Notes from the visit to the toy brand. They sell under their own name and have everything made under contract. They want a building kit that turns a paper cup into an animal, because parents ask for craft sets that aren't thrown away after one afternoon. The first subject is a butterfly: the upturned cup is its body, and the child adds wings, eyes and curled feelers. Children are four and up. Volume is 30,000 kits a year for three years.

**What it must fit**
- Their own party cup, sold beside the kit: 70 mm over the rolled rim, 68.4 mm at the mouth, 51.6 mm at the base, 104 mm high, base recessed 7 mm, card 0.4 mm thick. It must not be cut, pierced or glued.
- Their stock carton, 150 x 100 x 50 mm inside, for everything but the cup.

**What it must do**
- Finished butterfly, wings spread: at most 250 mm wide, 180 mm high and 60 g with the cup.
- Each wing swings 25° forward and back, and stays where it is put.
- It stands on a table, and a knock that tilts it 10° doesn't topple it, with the wings anywhere in that swing.
- It is built by hand without tools. No push should need more than 25 N. A 25 N press may take it apart but must not break a piece.
- The pieces can be put together as other animals.
- Indoor use; the pieces are washed by hand at 30 °C.
- EN 71 applies. A small-parts warning for under-threes is accepted.

**Money and maker**
They aim at 3 euros a kit ex works, without the cup, with tooling written off over the three years. The maker is a plastics moulder with single-colour presses. It has no paint or print line.

# The design

### A card cup that may not be pierced

The cup is 0.4 mm card, so whatever holds the wings must pull on it gently and over a wide area. At 60 g the figure weighs 0.6 N; that is what the grip carries when the toy is picked up. The larger loads come from the child: 25 N at most to join two pieces, and 25 N on a piece by accident.

### Two rubber rings as the frame

Clips on the rim would hold the wings low and give the feelers no place. Two round belts would carry wings and eyes, but nothing would cross the top. I take one endless strap that runs lengthwise over the base, down both sides and under the mouth. It reaches the wings and the feelers. It doesn't reach the front, so a round belt goes over it for the eyes.

Both rings are TPE of 60 Shore A. A strap moulded as a plain circle could suit several cup sizes, but only by stretching. With a section of 18.4 x 1.5 mm and a modulus near 3.5 MPa, a stretch of only 10% pulls 2 x 27.6 x 3.5 x 0.10 = 19 N on thin card. So the strap is moulded to the cup's outline, 103.2 mm high inside against 104 mm. Its pull is then 2 x 27.6 x 3.5 x 0.8/103 = 1.5 N, three times the weight of a 50 g figure. Each 0.1 mm that ring or cup is out changes it by an eighth, so the ring has to be fitted to their real cups. The price is that it suits this cup size only.

The belt is 66 mm inside at half height and narrows upward at 6.5°, more steeply than the strap's edges. Pushed down, it wedges on those four edges.

### Wings from one stick and one joint

A one-piece wing frame would need just one mould, but it can't become another animal. I build each wing as an open frame of three sticks and two joints.

The cost aim settles how many kinds of piece there are. If a small mould costs 9,000 euros, it adds 10 cents to each of 90,000 kits. So all six sticks are alike, and so are all four joints.

The stick's length is bounded on both sides. The upper stick rises 12° and the lower one falls 8.5° from roots 62.7 mm apart in height. With joints that set two balls 10 mm apart, the frame can't close below about 67 mm. At 80 mm, with the upper joint leaning 19° off vertical, the span is about 258 mm, over the limit. I choose 68.5 mm between ball centres, and the span is 226 mm.

### One ball for the whole kit

Each rod ends in an 8.4 mm ball on a 5.6 mm shaft. Mass keeps it this thin: with 8 mm shafts and 12 mm balls, six sticks would weigh 30 g instead of 13 g, and the figure would pass 60 g. A 25 N press in the middle of a stick held at both ends gives 25 x 68.5/4 = 428 N mm, or 25 MPa in the shaft. ABS yields near 40 MPa and stands that. Polypropylene is cheaper, but it would creep more in the sockets, which stay under load.

### Corners that bend 76° and stay

The sharpest corner is the upper one, where stick and joint stand 76° off straight. A plain round socket would stop the shaft long before that. Each end of the joint is therefore split by a U slot, 5.7 mm wide and 4.8 mm deep, which lets the shaft swing past 80°.

The seat is 0.07 mm smaller than the ball, so the two jaws act as a spring brake. I estimate 18 N a jaw. At 3.1 mm from the corner's axis and a friction of 0.24, that holds 2 x 18 x 3.1 x 0.24 = 27 N mm. With ball and seat each out by 0.02 mm the wrong way, 11 N mm remain.

A wing weighs about 8 g with its centre 51 mm out, so it loads the frame with 4 N mm. The closed frame can't sag unless at least two corners turn, so the corners hold it. Forward and back, the wing turns about a line only 5° off vertical, and gravity puts less than 1 N mm on that axis.

### Wing roots between strap and cup

A ball buttoned through a plain 5 mm hole reaches 6.6 mm behind the strap. At the sides the cup is only 2.2 mm away. So the four wing holes widen to 8.0 mm seats, in which the ball lies against the cup. The pad swells by 1.8 mm in its middle to cover the ball almost to its neck, and a collar behind it closes the seat. The rubber's grip has to keep the wing where it is set, which isn't shown yet.

The feelers can use plain holes, because their balls hang in the cup's recessed base.

### Feelers and face

A stick would serve as a straight feeler and save a mould, but the brief asks for curled ones. The hooked rod tops out 54 mm above its foot ball, where the height limit would allow 76 mm.

The eyes are black with white fields, and there is no print line or two-colour press. They are two ABS mouldings: a black body whose posts are the pupils, and a white cap slipped over the posts. Ultrasound welds the cap in, so no glue is washed or picked out. The eyes' stem is the kit's shaft and ball, cut flat just short of the cup.

### Seven moulds

At 30,000 kits all seven pieces are injection moulded and coloured in the melt. Sticks and feelers part in the plane of their curve. A 2 mm pin cores each of their balls, which would otherwise be too thick to mould soundly. The joint's slots are formed by slides that open first, so the jaws can spring off the cores. Pins form the rings' holes. The belt's core parts at the middle of its collars, and the rubber stretches over the 0.9 mm a side by which the belt narrows above them. The cup is the only bought piece.

### From carton to butterfly

1. At the factory, the white cap is welded into the eyes.
2. The large ring goes over the cup from the side.
3. The eyes are buttoned into the loose small ring, which is eased down over cup and strap until it wedges.
4. The feelers are buttoned in on top.
5. The four root sticks are pressed into their seats, with a finger inside the cup behind each pad.
6. Each outer stick takes two joints, and these snap onto the root sticks.

Everything comes apart the same way, except the welded eyes.

### Check against the brief

- **Size:** met, 226 mm wide against 250 and 158 mm high against 180.
- **Mass:** met, about 50 g by estimate against 60.
- **Carton:** met. The large ring is 110 x 78 mm, and the two rings stack to 35 mm, in 150 x 100 x 50 mm. The 40 mm left beside them takes the sticks, 77 mm long, and the small pieces.
- **Cup left whole:** met; the two rings only clamp it, with no hole, cut or glue.
- **Wing swing of 25°:** to be tested. The seat's mouth is clear for about 9°; beyond that the shaft pushes the soft lip aside. If the lip springs the wing back, the mouth must be widened.
- **Wings stay put:** the corners hold at least 11 N mm by estimate when new; what remains after months under load, and the seats' grip, are to be tested.
- **10° knock:** to be tested. With both wings 25° forward, the centre of mass lies about 72 mm up and 11 mm forward, and the figure should tip at about 18°. It stands on two pads with the rim 2.7 mm off the table, so in that pose it leans some 6° onto the rim, and only about 12° remain for the knock. As the masses are estimates, the centre of mass has to be measured on first shots.
- **25 N to join:** missed at the two upper wing sticks, which can't yet be put in by hand. Elsewhere just under 20 N at the joints by estimate; the rubber holes are to be tested. The upper seats lie 91 mm inside the cup, so a small child may need help, and a parent's finger is too short. These two sticks must go into the loose large ring, once the belt is slipped round it, and the cup be pushed up into both. The large ring's lower run then bars the cup's way. How it is drawn aside over the rim, and with what force, has to be worked out; whether a child manages that is to be tried.
- **No breakage at 25 N:** to be tested. A stick pressed in its middle is safe; one levered across a slot must pop out before the jaw breaks, or the shaft, where 25 N at the far end would cause nearly 100 MPa. The load that frees it has to be worked out.
- **Other animals:** met. One ball size serves the kit. On this cup plain holes in the belt would be 6.6 - 4.8 = 1.8 mm too shallow for a whole ball, so its five spare holes have seats and collars like the wings', which add about half a gram. The pads need no swelling: their face lies 4.8 + 2.9 = 7.7 mm off the cup, against 7.2 mm at the wings. The collars stop 0.3 mm short of the card, so the belt still wedges on the strap. Sticks for these seats are pressed in before the belt goes on the cup.
- **Washing:** to be tested. Water can creep past the pupils into the hollow eyes, so a 2.5 mm drain runs through the back of each, clear of the weld, and the water is shaken out.
- **EN 71:** to be tested; the joints and the eyes are small parts and need the warning.
- **3 euros:** not costed. Shared sticks and joints, moulded-in colour and a single factory weld serve it. Seven moulds at the 9,000 euros supposed above would take 70 cents; the maker has yet to be asked for a price.

The tightest demand on the maker is ball and seat within 0.02 mm. Their steel is cut safe and fitted on first shots.

The model that follows, like the steps above, still puts the upper sticks in on the cup. Its release waits for that change.

design.py (build123d, millimetres) builds the pieces and their assembly, and ends with product, the parts list, where each made piece names the folder of its shop programs. Its other words: bodies: what moves as one, the first standing still; joins: how the copies of a body hold; joints: a tree, each at 0 in the pose drawn; holds_by: the pair that keeps a setting, or hand, or load; flexible: thin and springy; loops: pins that close a linkage; order: each copy with the way it comes from, and how far; show: about six seconds of the product at work; yearly: how many are made in a year; spec: the ratings, loads, sizes and flows of such a product; turn: leaves its place by turning; drives: what moves each axis.

FILE: design.py
"""Cup butterfly: a hand-posed figure from a snap-together building kit, on an upturned paper cup."""

import math

from build123d import *


# The three faces that all pieces of the kit share
BALL_D = 8.4
SHAFT_D = 5.6
HOLE_D = 5.0  # all fourteen holes of both rings; the rubber lets a ball through and closes on its shaft
HOLE_LEAD = 0.3  # the lead-in at each hole's outer mouth
# A solid ball is too thick to mould without voids, so a pin cores each one from the back or from below
BALL_PIN_D = 2.0
BALL_PIN_PAST = 1.5  # beyond the ball's centre

# Stick
STICK_L = 68.5  # between ball centres
STICK_BOW_R = 290.0
STICK_NECK_R = 0.8  # the blend from the shaft into each ball

# Antenna: its centre line rises straight from the foot ball, then runs through (radius, angle) arcs; + bends toward the hook
ANTENNA_STRAIGHT = 6.0  # square through its pad, so that the rubber holds it upright
ANTENNA_ARCS = [(12, 13), (43, -20), (100, 12), (7, 175), (17, 20)]

# Joint: two split sockets back to back, with an hourglass waist
JOINT_L = 14.8
JOINT_D = 11.8
WAIST_D = 8.7
WAIST_H = 4.8  # from the waist to where the jaws are full
SOCKET_PITCH = 10.0
SLOT_W = SHAFT_D + 0.1
SLOT_DEPTH = 4.8
# The seat is a sphere just under the ball, so each jaw bears beside the slot, off the axis that a corner swings about.
# With both balls in, a jaw presses 18 N, a corner holds 27 N mm, and the ABS sees 16 MPa at the slot's floor.
SEAT_D = BALL_D - 0.07  # ball and seat are each kept within 0.02: their steel is cut safe and fitted on first shots
SEAT_LOW = 10.0  # degrees below its middle, from where the seat falls clear of the ball
MOUTH_D = BALL_D - 0.2  # the ball snaps past it at under 20 N, and strains the jaws by 1.5%
LEAD_IN = 25.0  # degrees
BORE_D = 6.6  # at the waist
BORE_H = 2.9  # it widens with the outside up to here, and leaves a thin root, the jaws' spring
LEDGE_GAP = 4.6  # two ledges stop a ball that is pushed too far
LEDGE_H = 1.4

# Paper cup, upside down
CUP_RIM_D = 70.0
CUP_MOUTH_D = 68.4
CUP_BASE_D = 51.6
CUP_H = 104.0
CUP_ROLL_D = 2.6
CUP_RECESS = 7.0
CUP_WALL = 0.4

# Both rings: endless straps of TPE, 60 Shore A, thickened on the outside to a pad at each hole
RING_T = 1.5
RING_EDGE = 0.4  # the radius of all edges
PAD_BASE = 12.0
PAD_TOP = 5.0
PAD_R = 4.0
DRAFT = 0.5

# Large ring, the band that runs lengthwise round the cup
BAND_W = 18.4
BAND_PAD_H = 1.7
BAND_GAP = 2.2  # its straight sides stand so far off the cup's wall
BAND_SHOULDER_R = 3.5  # inside
BAND_FOOT_R = 0.5
BAND_TOE = 0.3  # the lower run stands out so far beyond each side
RIM_SQUEEZE = 0.5  # the lower run is drawn so far into the cup's rim
BASE_SQUEEZE = 0.3  # and the upper run into the edge of its base; the two sides then pull with 1.5 N, three times the figure's weight
ANTENNA_HOLE_X = 17.7
SPARE_HOLE_X = 27.0  # the figure stands on these two pads, under the cup's mouth
UPPER_ROOT_Z = 93.3  # the wings' root balls, which lie on the cup's wall
LOWER_ROOT_Z = 30.6
# A whole ball has to lie between the cup and the face of a wing's pad, so these four pads swell toward their middle
ROOT_PAD_CROWN = 1.8
ROOT_PAD_TOP = 7.0
ROOT_SEAT_D = BALL_D - 0.4  # their holes widen to a seat, which grips the ball
ROOT_MOUTH = 55.0  # degrees about the shaft: the seat's mouth leads the ball in, and leaves the shaft room to swing
COLLAR_D = 10.0  # the seat's wall, on the band's inside
COLLAR_TIP_D = 7.0
COLLAR_H = BAND_GAP + 0.2  # it bears on the cup's wall
BALL_SINK = 2.4  # from the band's inside down to the centre of an antenna's ball

# Small ring, the round belt; it is wedged down on the band's four edges, by 0.4 at its top
BELT_D = 66.0  # inside, at half height
BELT_W = 16.4
BELT_SLOPE = 6.5
BELT_Z = 77.0
BELT_PAD_H = 1.4
BELT_HOLES = 6
# The front hole is plain, for the eyes' short stem; in the other five a whole ball lies on the cup's wall, in a seat like the wings'
BELT_COLLAR_D = 13.0
BELT_COLLAR_GAP = 0.3  # the collars stop so far short of the cup's wall, and leave the wedging to the band

# Eye pair, one row an eye: (x, y) from the stem, lean, half sizes of the dome, half sizes of the white
EYES = [((-7.3, 0.5), -6, (9.5, 11.4), (7.3, 8.9)), ((6.6, -2.6), 3, (8.3, 9.3), (6.2, 7.2))]
EYE_DEPTH = 8.5
EYE_BACK_R = 1.2  # the rounded back edge, up to the widest line
PUPIL_D = 4.8
PUPIL_DROP = 1.8
DRAIN_D = 2.5  # one through each eye's back, for water that creeps past the pupil
DRAIN_RISE = 4.6  # above the pupil's middle, between its post and the weld
WHITES_NECK = 4.2
WHITES_NECK_R = 0.4
EYE_FLOOR = 3.0  # the domes are cored out from the front down to here
WHITES_WALL = 1.5
WHITES_PLAY = 0.2  # round the skirt, too narrow for a fingernail
GATE_FLAT = 0.2  # on the skirt's left side, as room for the gate's scar
RIDGE_H = 0.3  # the energy director under each skirt, 90 degrees; it is drawn whole, sunk in the floor that it melts into
RIDGE_TIP = 0.1
PUPIL_PLAY = 0.1
STEM_L = 7.3  # the kit's shaft and ball, cut flat just short of the cup's wall
STEM_BALL_Z = 5.3  # from the eyes' back to the ball's centre
STEM_BORE_D = 3.0
STEM_BORE_L = 8.3  # it ends within the floor
EYE_SEATING = 0.2  # the ball draws the eyes' back so far into the belt's pad

# Pose of the wings, in degrees
UPPER_RISE = 12.0
LOWER_FALL = 8.5
UPPER_JOINT_LEAN = 19.0

# Ranges, in degrees
ROOT_SWING = 30
# Antennae and eyes rock so far in their holes; a harder push bends the ring with them
ANTENNA_SWING = 5
EYE_SWING = 2
MOUTH_SWING = 20  # across a socket's slot
# A shaft swings nearly square to either side in its slot; in the closed wing a corner ends where its own or the next slot's floor is met
UPPER_CORNER_RANGE = [-19, 110]
LOWER_CORNER_RANGE = [-18, 77]
OUTER_SWING = 80

# Worked out
LEFT, RIGHT = -1, 1
ORIGIN, Y_AXIS = Vector(0, 0, 0), Vector(0, 1, 0)
BAND_PAD_T = RING_T + BAND_PAD_H
BELT_PAD_T = RING_T + BELT_PAD_H
CUP_Z = BAND_PAD_T - RIM_SQUEEZE  # the rim stands on the band's lower run, and that on its pads
CUP_SLOPE = math.degrees(math.atan((CUP_MOUTH_D - CUP_BASE_D) / 2 / CUP_H))
BAND_TOP_Z = CUP_Z + CUP_H - BASE_SQUEEZE  # inside of the upper run
STICK_END_ANGLE = math.degrees(math.asin(STICK_L / 2 / STICK_BOW_R))
PUPILS = [(x, y - PUPIL_DROP) for (x, y), *_ in EYES]


def heading(degrees):
    """The direction in the plane of the wings that rises so far from +x."""
    return Vector(math.cos(math.radians(degrees)), 0, math.sin(math.radians(degrees)))


def rise(way):
    return math.degrees(math.atan2(way.Z, way.X))


def mirrored(point, side):
    return Vector(side * point.X, point.Y, point.Z)


def off_cup(z, gap):
    """The point at height z that stands so far off the cup's wall, on the right."""
    return Vector(CUP_MOUTH_D / 2 - (z - CUP_Z) * math.tan(math.radians(CUP_SLOPE)) + gap / math.cos(math.radians(CUP_SLOPE)), 0, z)


# Ball centres of the right antenna and wing
ANTENNA_FOOT = Vector(ANTENNA_HOLE_X, 0, BAND_TOP_Z - BALL_SINK)
UPPER_ROOT, LOWER_ROOT = (off_cup(z, BALL_D / 2) for z in (UPPER_ROOT_Z, LOWER_ROOT_Z))
UPPER_TIP = UPPER_ROOT + heading(UPPER_RISE) * STICK_L
LOWER_TIP = LOWER_ROOT + heading(-LOWER_FALL) * STICK_L
OUTER_TOP = UPPER_TIP + heading(UPPER_JOINT_LEAN - 90) * SOCKET_PITCH
GAP = LOWER_TIP - OUTER_TOP  # the outer stick and the lower joint close it as a triangle
OUTER_RISE = rise(GAP) + math.degrees(math.acos((STICK_L**2 + GAP.length**2 - SOCKET_PITCH**2) / (2 * STICK_L * GAP.length)))
OUTER_FOOT = OUTER_TOP + heading(OUTER_RISE) * STICK_L

# The way that each shaft leaves the large ring
UPPER_SHAFT, LOWER_SHAFT = heading(UPPER_RISE + STICK_END_ANGLE), heading(-LOWER_FALL - STICK_END_ANGLE)

# The back of the eye pair, on the belt's front pad; z points out
EYE_PLANE = Plane((0, EYE_SEATING - BELT_PAD_T - BELT_D / 2, BELT_Z), x_dir=(1, 0, 0), z_dir=heading(BELT_SLOPE).rotate(Axis.Z, -90))


def ball_rod(path, neck_r=0.0):
    """A solid round shaft along the path, with the kit's ball at each end."""
    with BuildPart() as rod:
        with BuildSketch(Plane(path @ 0, x_dir=Y_AXIS, z_dir=path % 0)) as section:
            Circle(SHAFT_D / 2)
        sweep(section.sketch, path)
        with Locations(*[Plane(path @ end, x_dir=Y_AXIS, z_dir=path % end) for end in (0, 1)]):
            Sphere(BALL_D / 2)
        if neck_r:
            fillet(rod.edges(Select.NEW), neck_r)
    return rod.part


def ball_pins(path, out, length=BALL_D):
    """The drafted pins that core the balls at the path's ends, and leave toward out."""
    with BuildPart() as pins:
        with Locations(*[Plane(path @ end, z_dir=out).offset(-BALL_PIN_PAST) for end in (0, 1)]):
            Cone(BALL_PIN_D / 2, BALL_PIN_D / 2 + length * math.tan(math.radians(DRAFT)), length, align=(Align.CENTER, Align.CENTER, Align.MIN))
    return pins.part


def stick_path():
    with BuildLine(Plane.XZ) as path:
        RadiusArc((0, 0), (STICK_L, 0), STICK_BOW_R)
    return path.wire()


def make_stick():
    """From a ball at the origin along +x, bowed toward +z; the balls are cored from the back."""
    rod, pins = ball_rod(stick_path(), STICK_NECK_R), ball_pins(stick_path(), Y_AXIS)
    with BuildPart() as stick:
        add(rod)
        add(pins, mode=Mode.SUBTRACT)
    return stick.part


def antenna_path():
    way = heading(90)
    with BuildLine() as path:
        at = Line(ORIGIN, way * ANTENNA_STRAIGHT) @ 1
        for radius, angle in ANTENNA_ARCS:
            chord = way.rotate(Axis.Y, angle / 2) * 2 * radius * math.sin(math.radians(abs(angle) / 2))
            TangentArc(at, at + chord, tangent=way)
            at, way = at + chord, way.rotate(Axis.Y, angle)
    return path.wire()


def make_antenna():
    """From the foot ball at the origin up along +z, hooked toward +x; the balls are cored from below."""
    rod, pins = ball_rod(antenna_path()), ball_pins(antenna_path(), heading(-90))
    with BuildPart() as antenna:
        add(rod)
        add(pins, mode=Mode.SUBTRACT)
    return antenna.part


def socket_bore():
    """The inside of one socket, from the waist at z = 0: the bore with a ledge at the foot of each jaw, the round seat, and the lip with its lead-in."""
    centre, seat_r, lip_r = SOCKET_PITCH / 2, SEAT_D / 2, MOUTH_D / 2
    low = (seat_r * math.cos(math.radians(SEAT_LOW)), centre - seat_r * math.sin(math.radians(SEAT_LOW)))
    root = (low[0] - (low[1] - BORE_H) * math.tan(math.radians(2 * DRAFT)), BORE_H)
    lip = (lip_r, centre + math.sqrt(seat_r**2 - lip_r**2))
    flare = lip_r + (JOINT_L / 2 - lip[1]) * math.tan(math.radians(LEAD_IN))
    with BuildPart() as bore:
        with BuildSketch(Plane.XZ):
            with BuildLine():
                ThreePointArc(low, (seat_r, centre), lip)
                Polyline(lip, (flare, JOINT_L / 2), (0, JOINT_L / 2), (0, 0), (BORE_D / 2, 0), root, low)
            make_face()
        revolve(axis=Axis.Z)
        with GridLocations(0, LEDGE_GAP + BALL_D, 1, 2):
            Box(BALL_D, BALL_D, 2 * LEDGE_H, mode=Mode.SUBTRACT)
    return bore.part


def make_joint():
    """About the z axis. At each end a U slot along x frees the two jaws and lets a shaft swing out sideways."""
    bore = socket_bore()
    with BuildPart() as joint:
        with BuildSketch(Plane.XZ):
            with BuildLine():
                waist = Spline((WAIST_D / 2, 0), (JOINT_D / 2, WAIST_H), tangents=((0, 1), (0, 1)), tangent_scalars=(1.15, 1.15))
                Polyline(waist @ 1, (JOINT_D / 2, JOINT_L / 2), (0, JOINT_L / 2), (0, 0), waist @ 0)
            make_face()
        revolve(axis=Axis.Z)
        add(bore, mode=Mode.SUBTRACT)
        with BuildSketch(Plane.YZ):
            with Locations((0, JOINT_L / 2)):
                SlotOverall(2 * SLOT_DEPTH, SLOT_W, rotation=90)
        extrude(amount=JOINT_D, both=True, mode=Mode.SUBTRACT)
        mirror(about=Plane.XY)
    return joint.part


def hole_pin(length=RING_T):
    """What forms one hole and its lead-in. The pad's outer face is at z = 0, and the pin runs on outward for length."""
    tip = -BAND_PAD_T - 1
    with BuildPart() as pin:
        with BuildSketch(Plane.XZ):
            Polygon((0, tip), (HOLE_D / 2, tip), (HOLE_D / 2, -HOLE_LEAD), (HOLE_D / 2 + 3 * HOLE_LEAD, 2 * HOLE_LEAD), (HOLE_D / 2 + 3 * HOLE_LEAD, length), (0, length), align=None)
        revolve(axis=Axis.Z)
    return pin.part


def seat_pin(shaft):
    """What forms a seated hole along x, the seat in it and its mouth round that shaft, about the ball's centre."""
    depth = BALL_D / 2
    with BuildPart() as pin:
        with Locations(Plane.ZY):
            Cylinder(HOLE_D / 2, BALL_D / 2 + 1, align=(Align.CENTER, Align.CENTER, Align.MIN))
        with Locations(Plane(ORIGIN, x_dir=Y_AXIS, z_dir=shaft)):
            Sphere(ROOT_SEAT_D / 2)
            Cone(0, depth * math.tan(math.radians(ROOT_MOUTH)), depth, align=(Align.CENTER, Align.CENTER, Align.MIN))
    return pin.part


def pad_outline(root, height, top=PAD_TOP):
    """The four corners of a pad, with x pointing out of the strap."""
    return [(root, -PAD_BASE / 2), (height, -top / 2), (height, top / 2), (root, PAD_BASE / 2)]


def add_pads(section, places, root, height):
    """Adds a pad at each place on the outside of the ring's section that is being sketched, and blends it in."""
    outline = pad_outline(root, height)
    with Locations(*places):
        Polygon(*outline, align=None)
    fillet([section.vertices().sort_by_distance((place * Pos(at)).position)[0] for place in places for at in outline], PAD_R)


def band_section():
    """The large ring's strap with its four plain pads, seen from the front."""
    def sides(gap, low, high):
        return [(side * off_cup(z, gap).X, z) for side, z in ((RIGHT, low), (RIGHT, high), (LEFT, high), (LEFT, low))]

    rows = [(ANTENNA_HOLE_X, BAND_TOP_Z + RING_T, 90), (SPARE_HOLE_X, BAND_PAD_H, -90)]
    with BuildSketch() as opening:
        Polygon(*sides(BAND_GAP, BAND_PAD_T, BAND_TOP_Z), align=None)
        fillet(opening.vertices().group_by(Axis.Y)[-1], BAND_SHOULDER_R)
        fillet(opening.vertices().group_by(Axis.Y)[0], BAND_FOOT_R)
    with BuildSketch() as section:
        Polygon(*sides(BAND_GAP + RING_T, BAND_PAD_H + RING_T / 2, BAND_TOP_Z + RING_T), align=None)
        fillet(section.vertices().group_by(Axis.Y)[-1], BAND_SHOULDER_R + RING_T)
        with Locations((0, BAND_PAD_H + RING_T / 2)):
            SlotOverall(2 * (off_cup(BAND_PAD_T, BAND_GAP + RING_T).X + BAND_TOE), RING_T)
        add_pads(section, [Pos(side * x, z) * Rot(0, 0, turn) for x, z, turn in rows for side in (LEFT, RIGHT)], 0, BAND_PAD_H)
        add(opening.sketch, mode=Mode.SUBTRACT)
    return section.sketch


def root_pad():
    """A wing root's pad and the collar behind it, about the ball's centre; x points out of the band, and z across it."""
    inside = BAND_GAP - BALL_D / 2
    sunk = RING_T / 2  # the pad's foot lies within the strap
    with BuildPart() as pad:
        for z, crown, top in ((-BAND_W / 2, 0, PAD_TOP), (0, ROOT_PAD_CROWN, ROOT_PAD_TOP), (BAND_W / 2, 0, PAD_TOP)):
            with BuildSketch(Plane.XY.offset(z)) as section:
                with Locations((inside + RING_T, 0)):
                    Polygon((-sunk, -PAD_BASE / 2 - sunk), *pad_outline(0, BAND_PAD_H + crown, top)[1:3], (-sunk, PAD_BASE / 2 + sunk), align=None)
                fillet(section.vertices().group_by(Axis.X)[-1], PAD_R)
        loft()
        with Locations(Plane.ZY.offset(-inside - RING_EDGE)):
            Cone(COLLAR_D / 2, COLLAR_TIP_D / 2, COLLAR_H + RING_EDGE, align=(Align.CENTER, Align.CENTER, Align.MIN))
    return pad.part


def band_holes():
    """Planes on the large ring's four plain pads, whose z points out along the holes."""
    rows = [(ANTENNA_HOLE_X, BAND_TOP_Z + BAND_PAD_T, 1), (SPARE_HOLE_X, 0, -1)]
    return [Plane((side * x, 0, z), x_dir=Y_AXIS, z_dir=(0, 0, way)) for x, z, way in rows for side in (LEFT, RIGHT)]


def band_seats():
    """The large ring's four seats: the side, the place, and the pin that forms it."""
    return [(side, facing(side) * Pos(ball), seat_pin(shaft)) for ball, shaft in ((LOWER_ROOT, LOWER_SHAFT), (UPPER_ROOT, UPPER_SHAFT)) for side in (LEFT, RIGHT)]


def band_blank():
    """The large ring before its holes, drafted both ways from its middle."""
    section, pad = band_section(), root_pad()
    with BuildPart() as band:
        extrude(Plane.XZ * section, amount=BAND_W / 2, dir=Y_AXIS)
        draft(band.faces().sort_by(Axis.Y)[1:-1], Plane.ZX, DRAFT)
        mirror(about=Plane.XZ)
        with Locations(*[Plane(mirrored(ball, side), x_dir=mirrored(heading(CUP_SLOPE), side), z_dir=Y_AXIS) for ball in (LOWER_ROOT, UPPER_ROOT) for side in (LEFT, RIGHT)]):
            add(pad)
        fillet(band.faces().filter_by(Plane.XZ).edges(), RING_EDGE)
    return band.part


def make_large_ring():
    """Endless, in the plane XZ, standing on its two spare pads at z = 0."""
    blank, pin, seats = band_blank(), hole_pin(), band_seats()
    with BuildPart() as ring:
        add(blank)
        with Locations(*band_holes()):
            add(pin, mode=Mode.SUBTRACT)
        add([place * seat for _, place, seat in seats], mode=Mode.SUBTRACT)
    return ring.part


def belt_places(radius):
    """The small ring's six even places at that radius, x pointing out; the first is toward -y."""
    return PolarLocations(radius, BELT_HOLES, -90).local_locations


def belt_hole():
    """The plane on the small ring's front pad, whose z points out along the eyes' hole."""
    return Plane(belt_places(BELT_D / 2 + BELT_PAD_T)[0] * Plane.YZ.location)


def belt_seats():
    """The places of the balls in the small ring's five spare holes, with x pointing out, square to the cup's wall."""
    return [place * Rot(0, -CUP_SLOPE, 0) for place in belt_places(off_cup(BELT_Z, BALL_D / 2).X)[1:]]


def belt_collar():
    """The wall of a seat on the small ring's inside, about the ball's centre; x points out."""
    root = BELT_D / 2 - off_cup(BELT_Z, BALL_D / 2).X + RING_EDGE  # it lies within the strap
    with BuildPart() as collar:
        with Locations(Plane.ZY.offset(-root)):
            Cone(BELT_COLLAR_D / 2, COLLAR_TIP_D / 2, root + BALL_D / 2 - BELT_COLLAR_GAP, align=(Align.CENTER, Align.CENTER, Align.MIN))
    return collar.part


def belt_cone(outline):
    """What an outline at the small ring's half height encloses, narrowing upward."""
    with BuildPart() as cone:
        extrude(Pos(0, 0, -BELT_W / 2) * outline, amount=BELT_W, dir=(0, 0, 1))
        draft(cone.faces().sort_by(Axis.Z)[1:-1], Plane.XY, BELT_SLOPE)
    return cone.part


def belt_blank():
    """The small ring before its holes."""
    radius = BELT_D / 2 + RING_T
    with BuildSketch() as outside:
        Circle(radius)
        add_pads(outside, belt_places(radius), math.sqrt(radius**2 - (PAD_BASE / 2) ** 2) - radius, BELT_PAD_H)
    outer, inner = belt_cone(outside.sketch), belt_cone(Circle(BELT_D / 2))
    seats, collar = belt_seats(), belt_collar()
    with BuildPart() as belt:
        add(outer)
        add(inner, mode=Mode.SUBTRACT)
        fillet(belt.faces().filter_by(Plane.XY).edges(), RING_EDGE)
        with Locations(*seats):
            add(collar)
    return belt.part


def make_small_ring():
    """Endless and round, about the z axis, with a plain hole for the eyes and five seats."""
    blank, hole, pin = belt_blank(), belt_hole(), hole_pin()
    seats, seat = belt_seats(), seat_pin(heading(0))
    with BuildPart() as ring:
        add(blank)
        with Locations(hole):
            add(pin, mode=Mode.SUBTRACT)
        with Locations(*seats):
            add(seat, mode=Mode.SUBTRACT)
    return ring.part


def eye_dome(half_width, half_height, depth):
    """One oval dome on z = 0: a round one, stretched along x to its height."""
    with BuildPart() as dome:
        with BuildSketch(Plane.XZ):
            with BuildLine():
                crown = EllipticalCenterArc((0, EYE_BACK_R), half_width, depth - EYE_BACK_R, start_angle=0, arc_size=90)
                back = TangentArc(crown @ 0, (half_width - EYE_BACK_R, 0), tangent=(0, -1))
                Polyline(back @ 1, (0, 0), crown @ 1)
            make_face()
        revolve(axis=Axis.Z)
        scale(by=(half_height / half_width, 1, 1), about=(0, 0, 0))
    return dome.part


def eye_domes(inset=0.0):
    """The two merged domes, or the same less a wall."""
    ovals = [Pos(at) * Rot(0, 0, lean + 90) * eye_dome(a - inset, b - inset, EYE_DEPTH - inset) for at, lean, (a, b), _ in EYES]
    with BuildPart() as domes:
        add(ovals)
    return domes.part


def whites_prism(grow, neck=True):
    """The outline of the two whites, grown or shrunk, from the pocket's floor up through the domes."""
    left, right = (Vector(at) for at, *_ in EYES)
    with BuildPart() as prism:
        with BuildSketch(Plane.XY.offset(EYE_FLOOR)) as outline:
            for at, lean, _, (a, b) in EYES:
                with Locations(at):
                    Ellipse(a + grow, b + grow, rotation=lean)
            if neck:
                with Locations((left + right) / 2):
                    Rectangle((right - left).length, WHITES_NECK + 2 * grow, rotation=(right - left).get_signed_angle(Vector(1, 0)))
                fillet(outline.vertices().sort_by_distance((left + right) / 2)[:4], WHITES_NECK_R - grow)
        extrude(outline.sketch, amount=EYE_DEPTH)
    return prism.part


def pupil_posts(d):
    """Two drafted posts from z = 0 up through the domes, d across at the crown."""
    taper = EYE_DEPTH * math.tan(math.radians(DRAFT))
    with BuildPart() as posts:
        with Locations(*PUPILS):
            Cone(d / 2 + taper, d / 2 - taper, 2 * EYE_DEPTH, align=(Align.CENTER, Align.CENTER, Align.MIN))
    return posts.part


def eye_pocket():
    """What is cored out of the domes, round the two posts that are the pupils."""
    outline, posts = whites_prism(0), pupil_posts(PUPIL_D)
    with BuildPart() as pocket:
        add(outline)
        add(posts, mode=Mode.SUBTRACT)
    return pocket.part


def stem_bore():
    """The drafted pin that cores the eyes' stem from its end."""
    with BuildPart() as bore:
        with Locations((0, 0, -STEM_L)):
            Cone(STEM_BORE_D / 2 + STEM_BORE_L * math.tan(math.radians(DRAFT)), STEM_BORE_D / 2, STEM_BORE_L, align=(Align.CENTER, Align.CENTER, Align.MIN))
    return bore.part


def eye_drains():
    """The drafted pins that form a drain through each eye's floor, and leave toward the back."""
    taper = EYE_FLOOR * math.tan(math.radians(DRAFT))
    with BuildPart() as drains:
        with Locations(*[(x, y + DRAIN_RISE, EYE_FLOOR / 2) for x, y in PUPILS]):
            Cone(DRAIN_D / 2 + taper, DRAIN_D / 2 - taper, 2 * EYE_FLOOR)
    return drains.part


def make_eye_pair():
    """Looks along +z, with its back at z = 0. Its stem buttons into a ring's hole as a stick does."""
    domes, pocket, bore, drains = eye_domes(), eye_pocket(), stem_bore(), eye_drains()
    with BuildPart() as eyes:
        with Locations((0, 0, -STEM_BALL_Z)):
            Sphere(BALL_D / 2)
            Cylinder(SHAFT_D / 2, STEM_BALL_Z + EYE_BACK_R, align=(Align.CENTER, Align.CENTER, Align.MIN))
        split(bisect_by=Plane.XY.offset(-STEM_L))
        add(domes)
        add([pocket, bore, drains], mode=Mode.SUBTRACT)
    return eyes.part


def whites_blank():
    """The part of the domes that the whites fill."""
    domes, outline = eye_domes(), whites_prism(-WHITES_PLAY)
    with BuildPart() as blank:
        add(domes)
        add(outline, mode=Mode.INTERSECT)
        split(bisect_by=Plane.YZ.offset(outline.bounding_box().min.X + GATE_FLAT))
    return blank.part


def weld_ridges():
    """The energy directors: one closed ridge under the middle of each white's skirt."""
    middle = (WHITES_WALL + WHITES_PLAY) / 2
    with BuildPart() as ridges:
        for at, lean, _, (a, b) in EYES:
            for way, mode in ((1, Mode.ADD), (-1, Mode.SUBTRACT)):
                for z, half in ((EYE_FLOOR - RIDGE_H, RIDGE_TIP / 2), (EYE_FLOOR, RIDGE_TIP / 2 + RIDGE_H)):
                    with BuildSketch(Plane.XY.offset(z)):
                        with Locations(at):
                            Ellipse(a - middle + way * half, b - middle + way * half, rotation=lean)
                loft(mode=mode)
    return ridges.part


def make_eye_whites():
    """One hollow cap that closes both cored-out domes. The posts locate it, and ultrasound melts its two ridges into the floor."""
    blank, ridges, bores = whites_blank(), weld_ridges(), pupil_posts(PUPIL_D + 2 * PUPIL_PLAY)
    hollow = eye_domes(WHITES_WALL) & whites_prism(-WHITES_WALL, neck=False)
    with BuildPart() as whites:
        add(blank)
        add([hollow, bores], mode=Mode.SUBTRACT)
        add(ridges)
    return whites.part


def cup_wall(z, inward=0.0):
    """The point (radius, z) on the cup's outside, or so far within it."""
    return ((CUP_MOUTH_D + (CUP_BASE_D - CUP_MOUTH_D) * z / CUP_H) / 2 - inward, z)


def make_paper_cup():
    """Bought. Upside down, with its rolled rim on z = 0 and its folded skirt round the recessed base."""
    roll, floor = CUP_ROLL_D / 2, CUP_H - CUP_RECESS
    with BuildPart() as cup:
        with BuildSketch(Plane.XZ):
            Polygon(cup_wall(roll), cup_wall(CUP_H), cup_wall(CUP_H, 2 * CUP_WALL), cup_wall(floor, 2 * CUP_WALL), (0, floor),
                    (0, floor - CUP_WALL), cup_wall(floor - CUP_WALL, CUP_WALL), cup_wall(roll, CUP_WALL), align=None)
        revolve(axis=Axis.Z)
        with Locations((0, 0, roll)):
            Torus(CUP_RIM_D / 2 - roll, roll)
    return cup.part


def facing(side):
    return Rot(0, 0, 0 if side == RIGHT else 180)


def link(start, end, side):
    """The place of a stick on two balls of the right wing, taken clockwise, on that side: its bow points out of the wing."""
    start, end = (mirrored(ball, side) for ball in (start, end)[::side])
    return Pos(start) * Rot(0, -rise(end - start), 0)


def corner(start, end, side):
    """The place of a joint on two balls of the right wing, on that side."""
    return facing(side) * Pos((start + end) / 2) * Rot(0, 90 - rise(end - start), 0)


# Each wing's copies, from the upper root round to the lower one
WING_LINKS = ["upper stick", "upper joint", "outer stick", "lower joint", "lower stick"]
WINGS = [("left", LEFT, ["Stick-1", "Joint-1", "Stick-2", "Joint-2", "Stick-3"]), ("right", RIGHT, ["Stick-4", "Joint-3", "Stick-5", "Joint-4", "Stick-6"])]
ANTENNAE = [("left", LEFT, "Antenna-1"), ("right", RIGHT, "Antenna-2")]


def wing_joints(name, side, copies):
    """Two roots, which tilt for the flap, lean up and down, and spin freely; two corners that swing in their slots; and the outer stick's upper ball. Its lower ball closes the loop."""
    upper, upper_joint, outer, lower_joint, lower = copies
    upper_axis, lower_axis = (mirrored(tip - root, side).normalized() for tip, root in ((UPPER_TIP, UPPER_ROOT), (LOWER_TIP, LOWER_ROOT)))
    root_range = [-ROOT_SWING, ROOT_SWING]
    outer_range = {"tilt": [-MOUTH_SWING, MOUTH_SWING], "lean": [-OUTER_SWING, OUTER_SWING], "turn": [-180, 180]}
    # A corner is a ball too, and is named by its swing in the slot
    rows = [
        ("upper root", "ball", "body", "upper stick", UPPER_ROOT, upper_axis, root_range, ["Large ring-1", upper]),
        ("lower root", "ball", "body", "lower stick", LOWER_ROOT, lower_axis, root_range, ["Large ring-1", lower]),
        ("upper corner", "hinge", f"{name} upper stick", "upper joint", UPPER_TIP, Y_AXIS * -side, UPPER_CORNER_RANGE, [upper_joint, upper]),
        ("lower corner", "hinge", f"{name} lower stick", "lower joint", LOWER_TIP, Y_AXIS * side, LOWER_CORNER_RANGE, [lower_joint, lower]),
        ("outer ball", "ball", f"{name} upper joint", "outer stick", OUTER_TOP, mirrored(OUTER_TOP - OUTER_FOOT, side).normalized(), outer_range, [upper_joint, outer]),
    ]
    # A wing that is bent far down reaches below the rim, so the figure is picked up to pose it
    return [{"name": f"{name} {joint}", "type": kind, "on": on, "moves": f"{name} {moves}", "at": list(mirrored(at, side)), "axis": list(axis), "range": swing, "holds_by": pair, "lifted": True}
            for joint, kind, on, moves, at, axis, swing, pair in rows]


def antenna_joint(name, side, copy):
    """It spins about its shaft where the hole grips it, and tilts a little."""
    swing = [-ANTENNA_SWING, ANTENNA_SWING]
    return {"name": f"{name} antenna", "type": "ball", "on": "body", "moves": f"{name} antenna", "at": list(mirrored(ANTENNA_FOOT, side)), "axis": [0, 0, side],
            "range": {"tilt": swing, "lean": swing, "turn": [-180, 180]}, "holds_by": ["Large ring-1", copy]}


def root_steps(side, copies):
    """A wing's two root sticks are pressed into their seats, each along its shaft, with a finger inside the cup behind the pad."""
    return [{"put": [copy], "from": list(mirrored(shaft, side)), "travel": 15} for copy, shaft in ((copies[0], UPPER_SHAFT), (copies[-1], LOWER_SHAFT))]


def wing_steps(name, side, copies):
    """The outer stick takes both joints. The root sticks are spread in the rubber to let it in, and their balls are pinched into the free sockets."""
    upper, upper_joint, outer, lower_joint, lower = copies
    up, down = (mirrored((tip - ball).normalized(), side) for tip, ball in ((UPPER_TIP, OUTER_TOP), (LOWER_TIP, OUTER_FOOT)))
    snaps = [{"put": [copy], "from": list(way), "travel": 12} for copy, way in ((upper_joint, up), (lower_joint, down))]
    return [{"group": f"{name} wing tip", "steps": [{"put": [outer]}, *snaps]},
            {"put": [f"@{name} wing tip"], "from": [0, -1, 0], "travel": 20, "aside": {upper: [0, 0, BALL_D], lower: [side, 0, -BALL_D]}}]


def pose(flap=0, wave=0, antennae=0, eyes=0):
    """Both wings flap about their roots (+ is backward); the left one also waves, and opens its corners as it rises."""
    values = {"eyes.turn": eyes, "left upper root.lean": -wave, "left upper corner": 2 * wave, "left lower corner": 2 * wave}
    for name, *_ in WINGS:
        values |= {f"{name} upper root.tilt": flap, f"{name} lower root.tilt": flap, f"{name} antenna.turn": antennae}
    return values


if __name__ == "__main__":
    stick, joint, antenna = make_stick(), make_joint(), make_antenna()
    assembly = Compound(children=[
        Pos(0, 0, CUP_Z) * make_paper_cup(),  # Paper cup-1
        Pos(0, 0, 0) * make_large_ring(),  # Large ring-1
        Pos(0, 0, BELT_Z) * make_small_ring(),  # Small ring-1
        EYE_PLANE.location * make_eye_pair(),  # Eye pair-1
        EYE_PLANE.location * make_eye_whites(),  # Eye whites-1
        facing(LEFT) * Pos(ANTENNA_FOOT) * antenna,  # Antenna-1
        facing(RIGHT) * Pos(ANTENNA_FOOT) * antenna,  # Antenna-2
        link(UPPER_ROOT, UPPER_TIP, LEFT) * stick,  # Stick-1
        link(OUTER_TOP, OUTER_FOOT, LEFT) * stick,  # Stick-2
        link(LOWER_TIP, LOWER_ROOT, LEFT) * stick,  # Stick-3
        link(UPPER_ROOT, UPPER_TIP, RIGHT) * stick,  # Stick-4
        link(OUTER_TOP, OUTER_FOOT, RIGHT) * stick,  # Stick-5
        link(LOWER_TIP, LOWER_ROOT, RIGHT) * stick,  # Stick-6
        corner(OUTER_TOP, UPPER_TIP, LEFT) * joint,  # Joint-1
        corner(LOWER_TIP, OUTER_FOOT, LEFT) * joint,  # Joint-2
        corner(OUTER_TOP, UPPER_TIP, RIGHT) * joint,  # Joint-3
        corner(LOWER_TIP, OUTER_FOOT, RIGHT) * joint,  # Joint-4
    ])

product = {
    "name": "Cup butterfly, toy building kit",
    "yearly": 30000,
    "pieces": {
        "Paper cup": {"bought": f"paper cup {CUP_RIM_D:.0f} x {CUP_BASE_D:.0f} x {CUP_H:.0f}", "material": "card", "finish": "white paint", "grams": 6},
        "Large ring": {"folder": "large_ring", "material": "TPE", "finish": "#8a55dc plastic"},
        "Small ring": {"folder": "small_ring", "material": "TPE", "finish": "#f8c828 plastic"},
        "Eye pair": {"folder": "eye_pair", "material": "ABS", "finish": "black plastic"},
        "Eye whites": {"folder": "eye_whites", "material": "ABS", "finish": "white plastic"},
        "Antenna": {"folder": "antenna", "material": "ABS", "finish": "#fbc81e plastic"},
        "Stick": {"folder": "stick", "material": "ABS", "finish": "#6cc84a plastic"},
        "Joint": {"folder": "joint", "material": "ABS", "finish": "#e6381f plastic", "flexible": True},
    },
    "bodies": {
        "body": ["Paper cup-1", "Large ring-1", "Small ring-1"],
        "eyes": ["Eye pair-1", "Eye whites-1"],
        **{f"{name} antenna": [copy] for name, _, copy in ANTENNAE},
        **{f"{name} {part}": [copy] for name, _, copies in WINGS for part, copy in zip(WING_LINKS, copies)},
    },
    "joins": [
        # Ultrasonic, under a horn cut to the domes, in a nest that is relieved for the stem
        ["Eye whites-1", "Eye pair-1", "weld"],
        # Each ring is moulded a little smaller than what it goes round, and clamps it by its own spring
        ["Large ring-1", "Paper cup-1", "clamp"],
        ["Small ring-1", "Large ring-1", "clamp"],
    ],
    "joints": [
        *[joint for wing in WINGS for joint in wing_joints(*wing)],
        *[antenna_joint(*antenna) for antenna in ANTENNAE],
        {"name": "eyes", "type": "ball", "on": "body", "moves": "eyes", "at": list(EYE_PLANE.offset(-BELT_PAD_T / 2).origin), "axis": list(EYE_PLANE.z_dir),
         "range": {"tilt": [-EYE_SWING, EYE_SWING], "lean": [-EYE_SWING, EYE_SWING], "turn": [-180, 180]}, "holds_by": ["Small ring-1", "Eye pair-1"]},
    ],
    "loops": [{"between": [f"{name} lower joint", f"{name} outer stick"], "type": "ball", "at": list(mirrored(OUTER_FOOT, side)), "axis": [0, 1, 0], "holds_by": [copies[3], copies[2]]}
              for name, side, copies in WINGS],
    # The kit has no motor, supply, board or cable: a hand moves every axis
    "drives": [],
    # The eyes are buttoned into the loose small ring. The large ring goes over the cup from the side, and the small one down over both.
    "order": [
        {"put": ["Paper cup-1"]},
        {"put": ["Large ring-1"], "from": [0, -1, 0], "travel": CUP_RIM_D},
        {"group": "eyes", "steps": [{"put": ["Eye pair-1"]}, {"put": ["Eye whites-1"], "from": list(EYE_PLANE.z_dir), "travel": 10}]},
        {"group": "face", "steps": [{"put": ["Small ring-1"]}, {"put": ["@eyes"], "from": list(EYE_PLANE.z_dir), "travel": 15}]},
        {"put": ["@face"], "from": [0, 0, 1], "travel": 50},
        {"put": ["Antenna-1", "Antenna-2"], "from": [0, 0, 1], "travel": 15},
        *[step for _, side, copies in WINGS for step in root_steps(side, copies)],
        *[step for wing in WINGS for step in wing_steps(*wing)],
    ],
    "show": [
        {"move": pose(flap=22, antennae=40), "seconds": 1.8},
        {"move": pose(flap=-6, wave=15, antennae=-30, eyes=40), "seconds": 2.2},
        {"move": pose(), "seconds": 1.8},
    ],
    # It stands on the two pads of the large ring's lower run; if it is knocked, the cup's rim catches it
    "spec": {"grams": 50, "size": [220, None, 160], "use": "toy"},
}
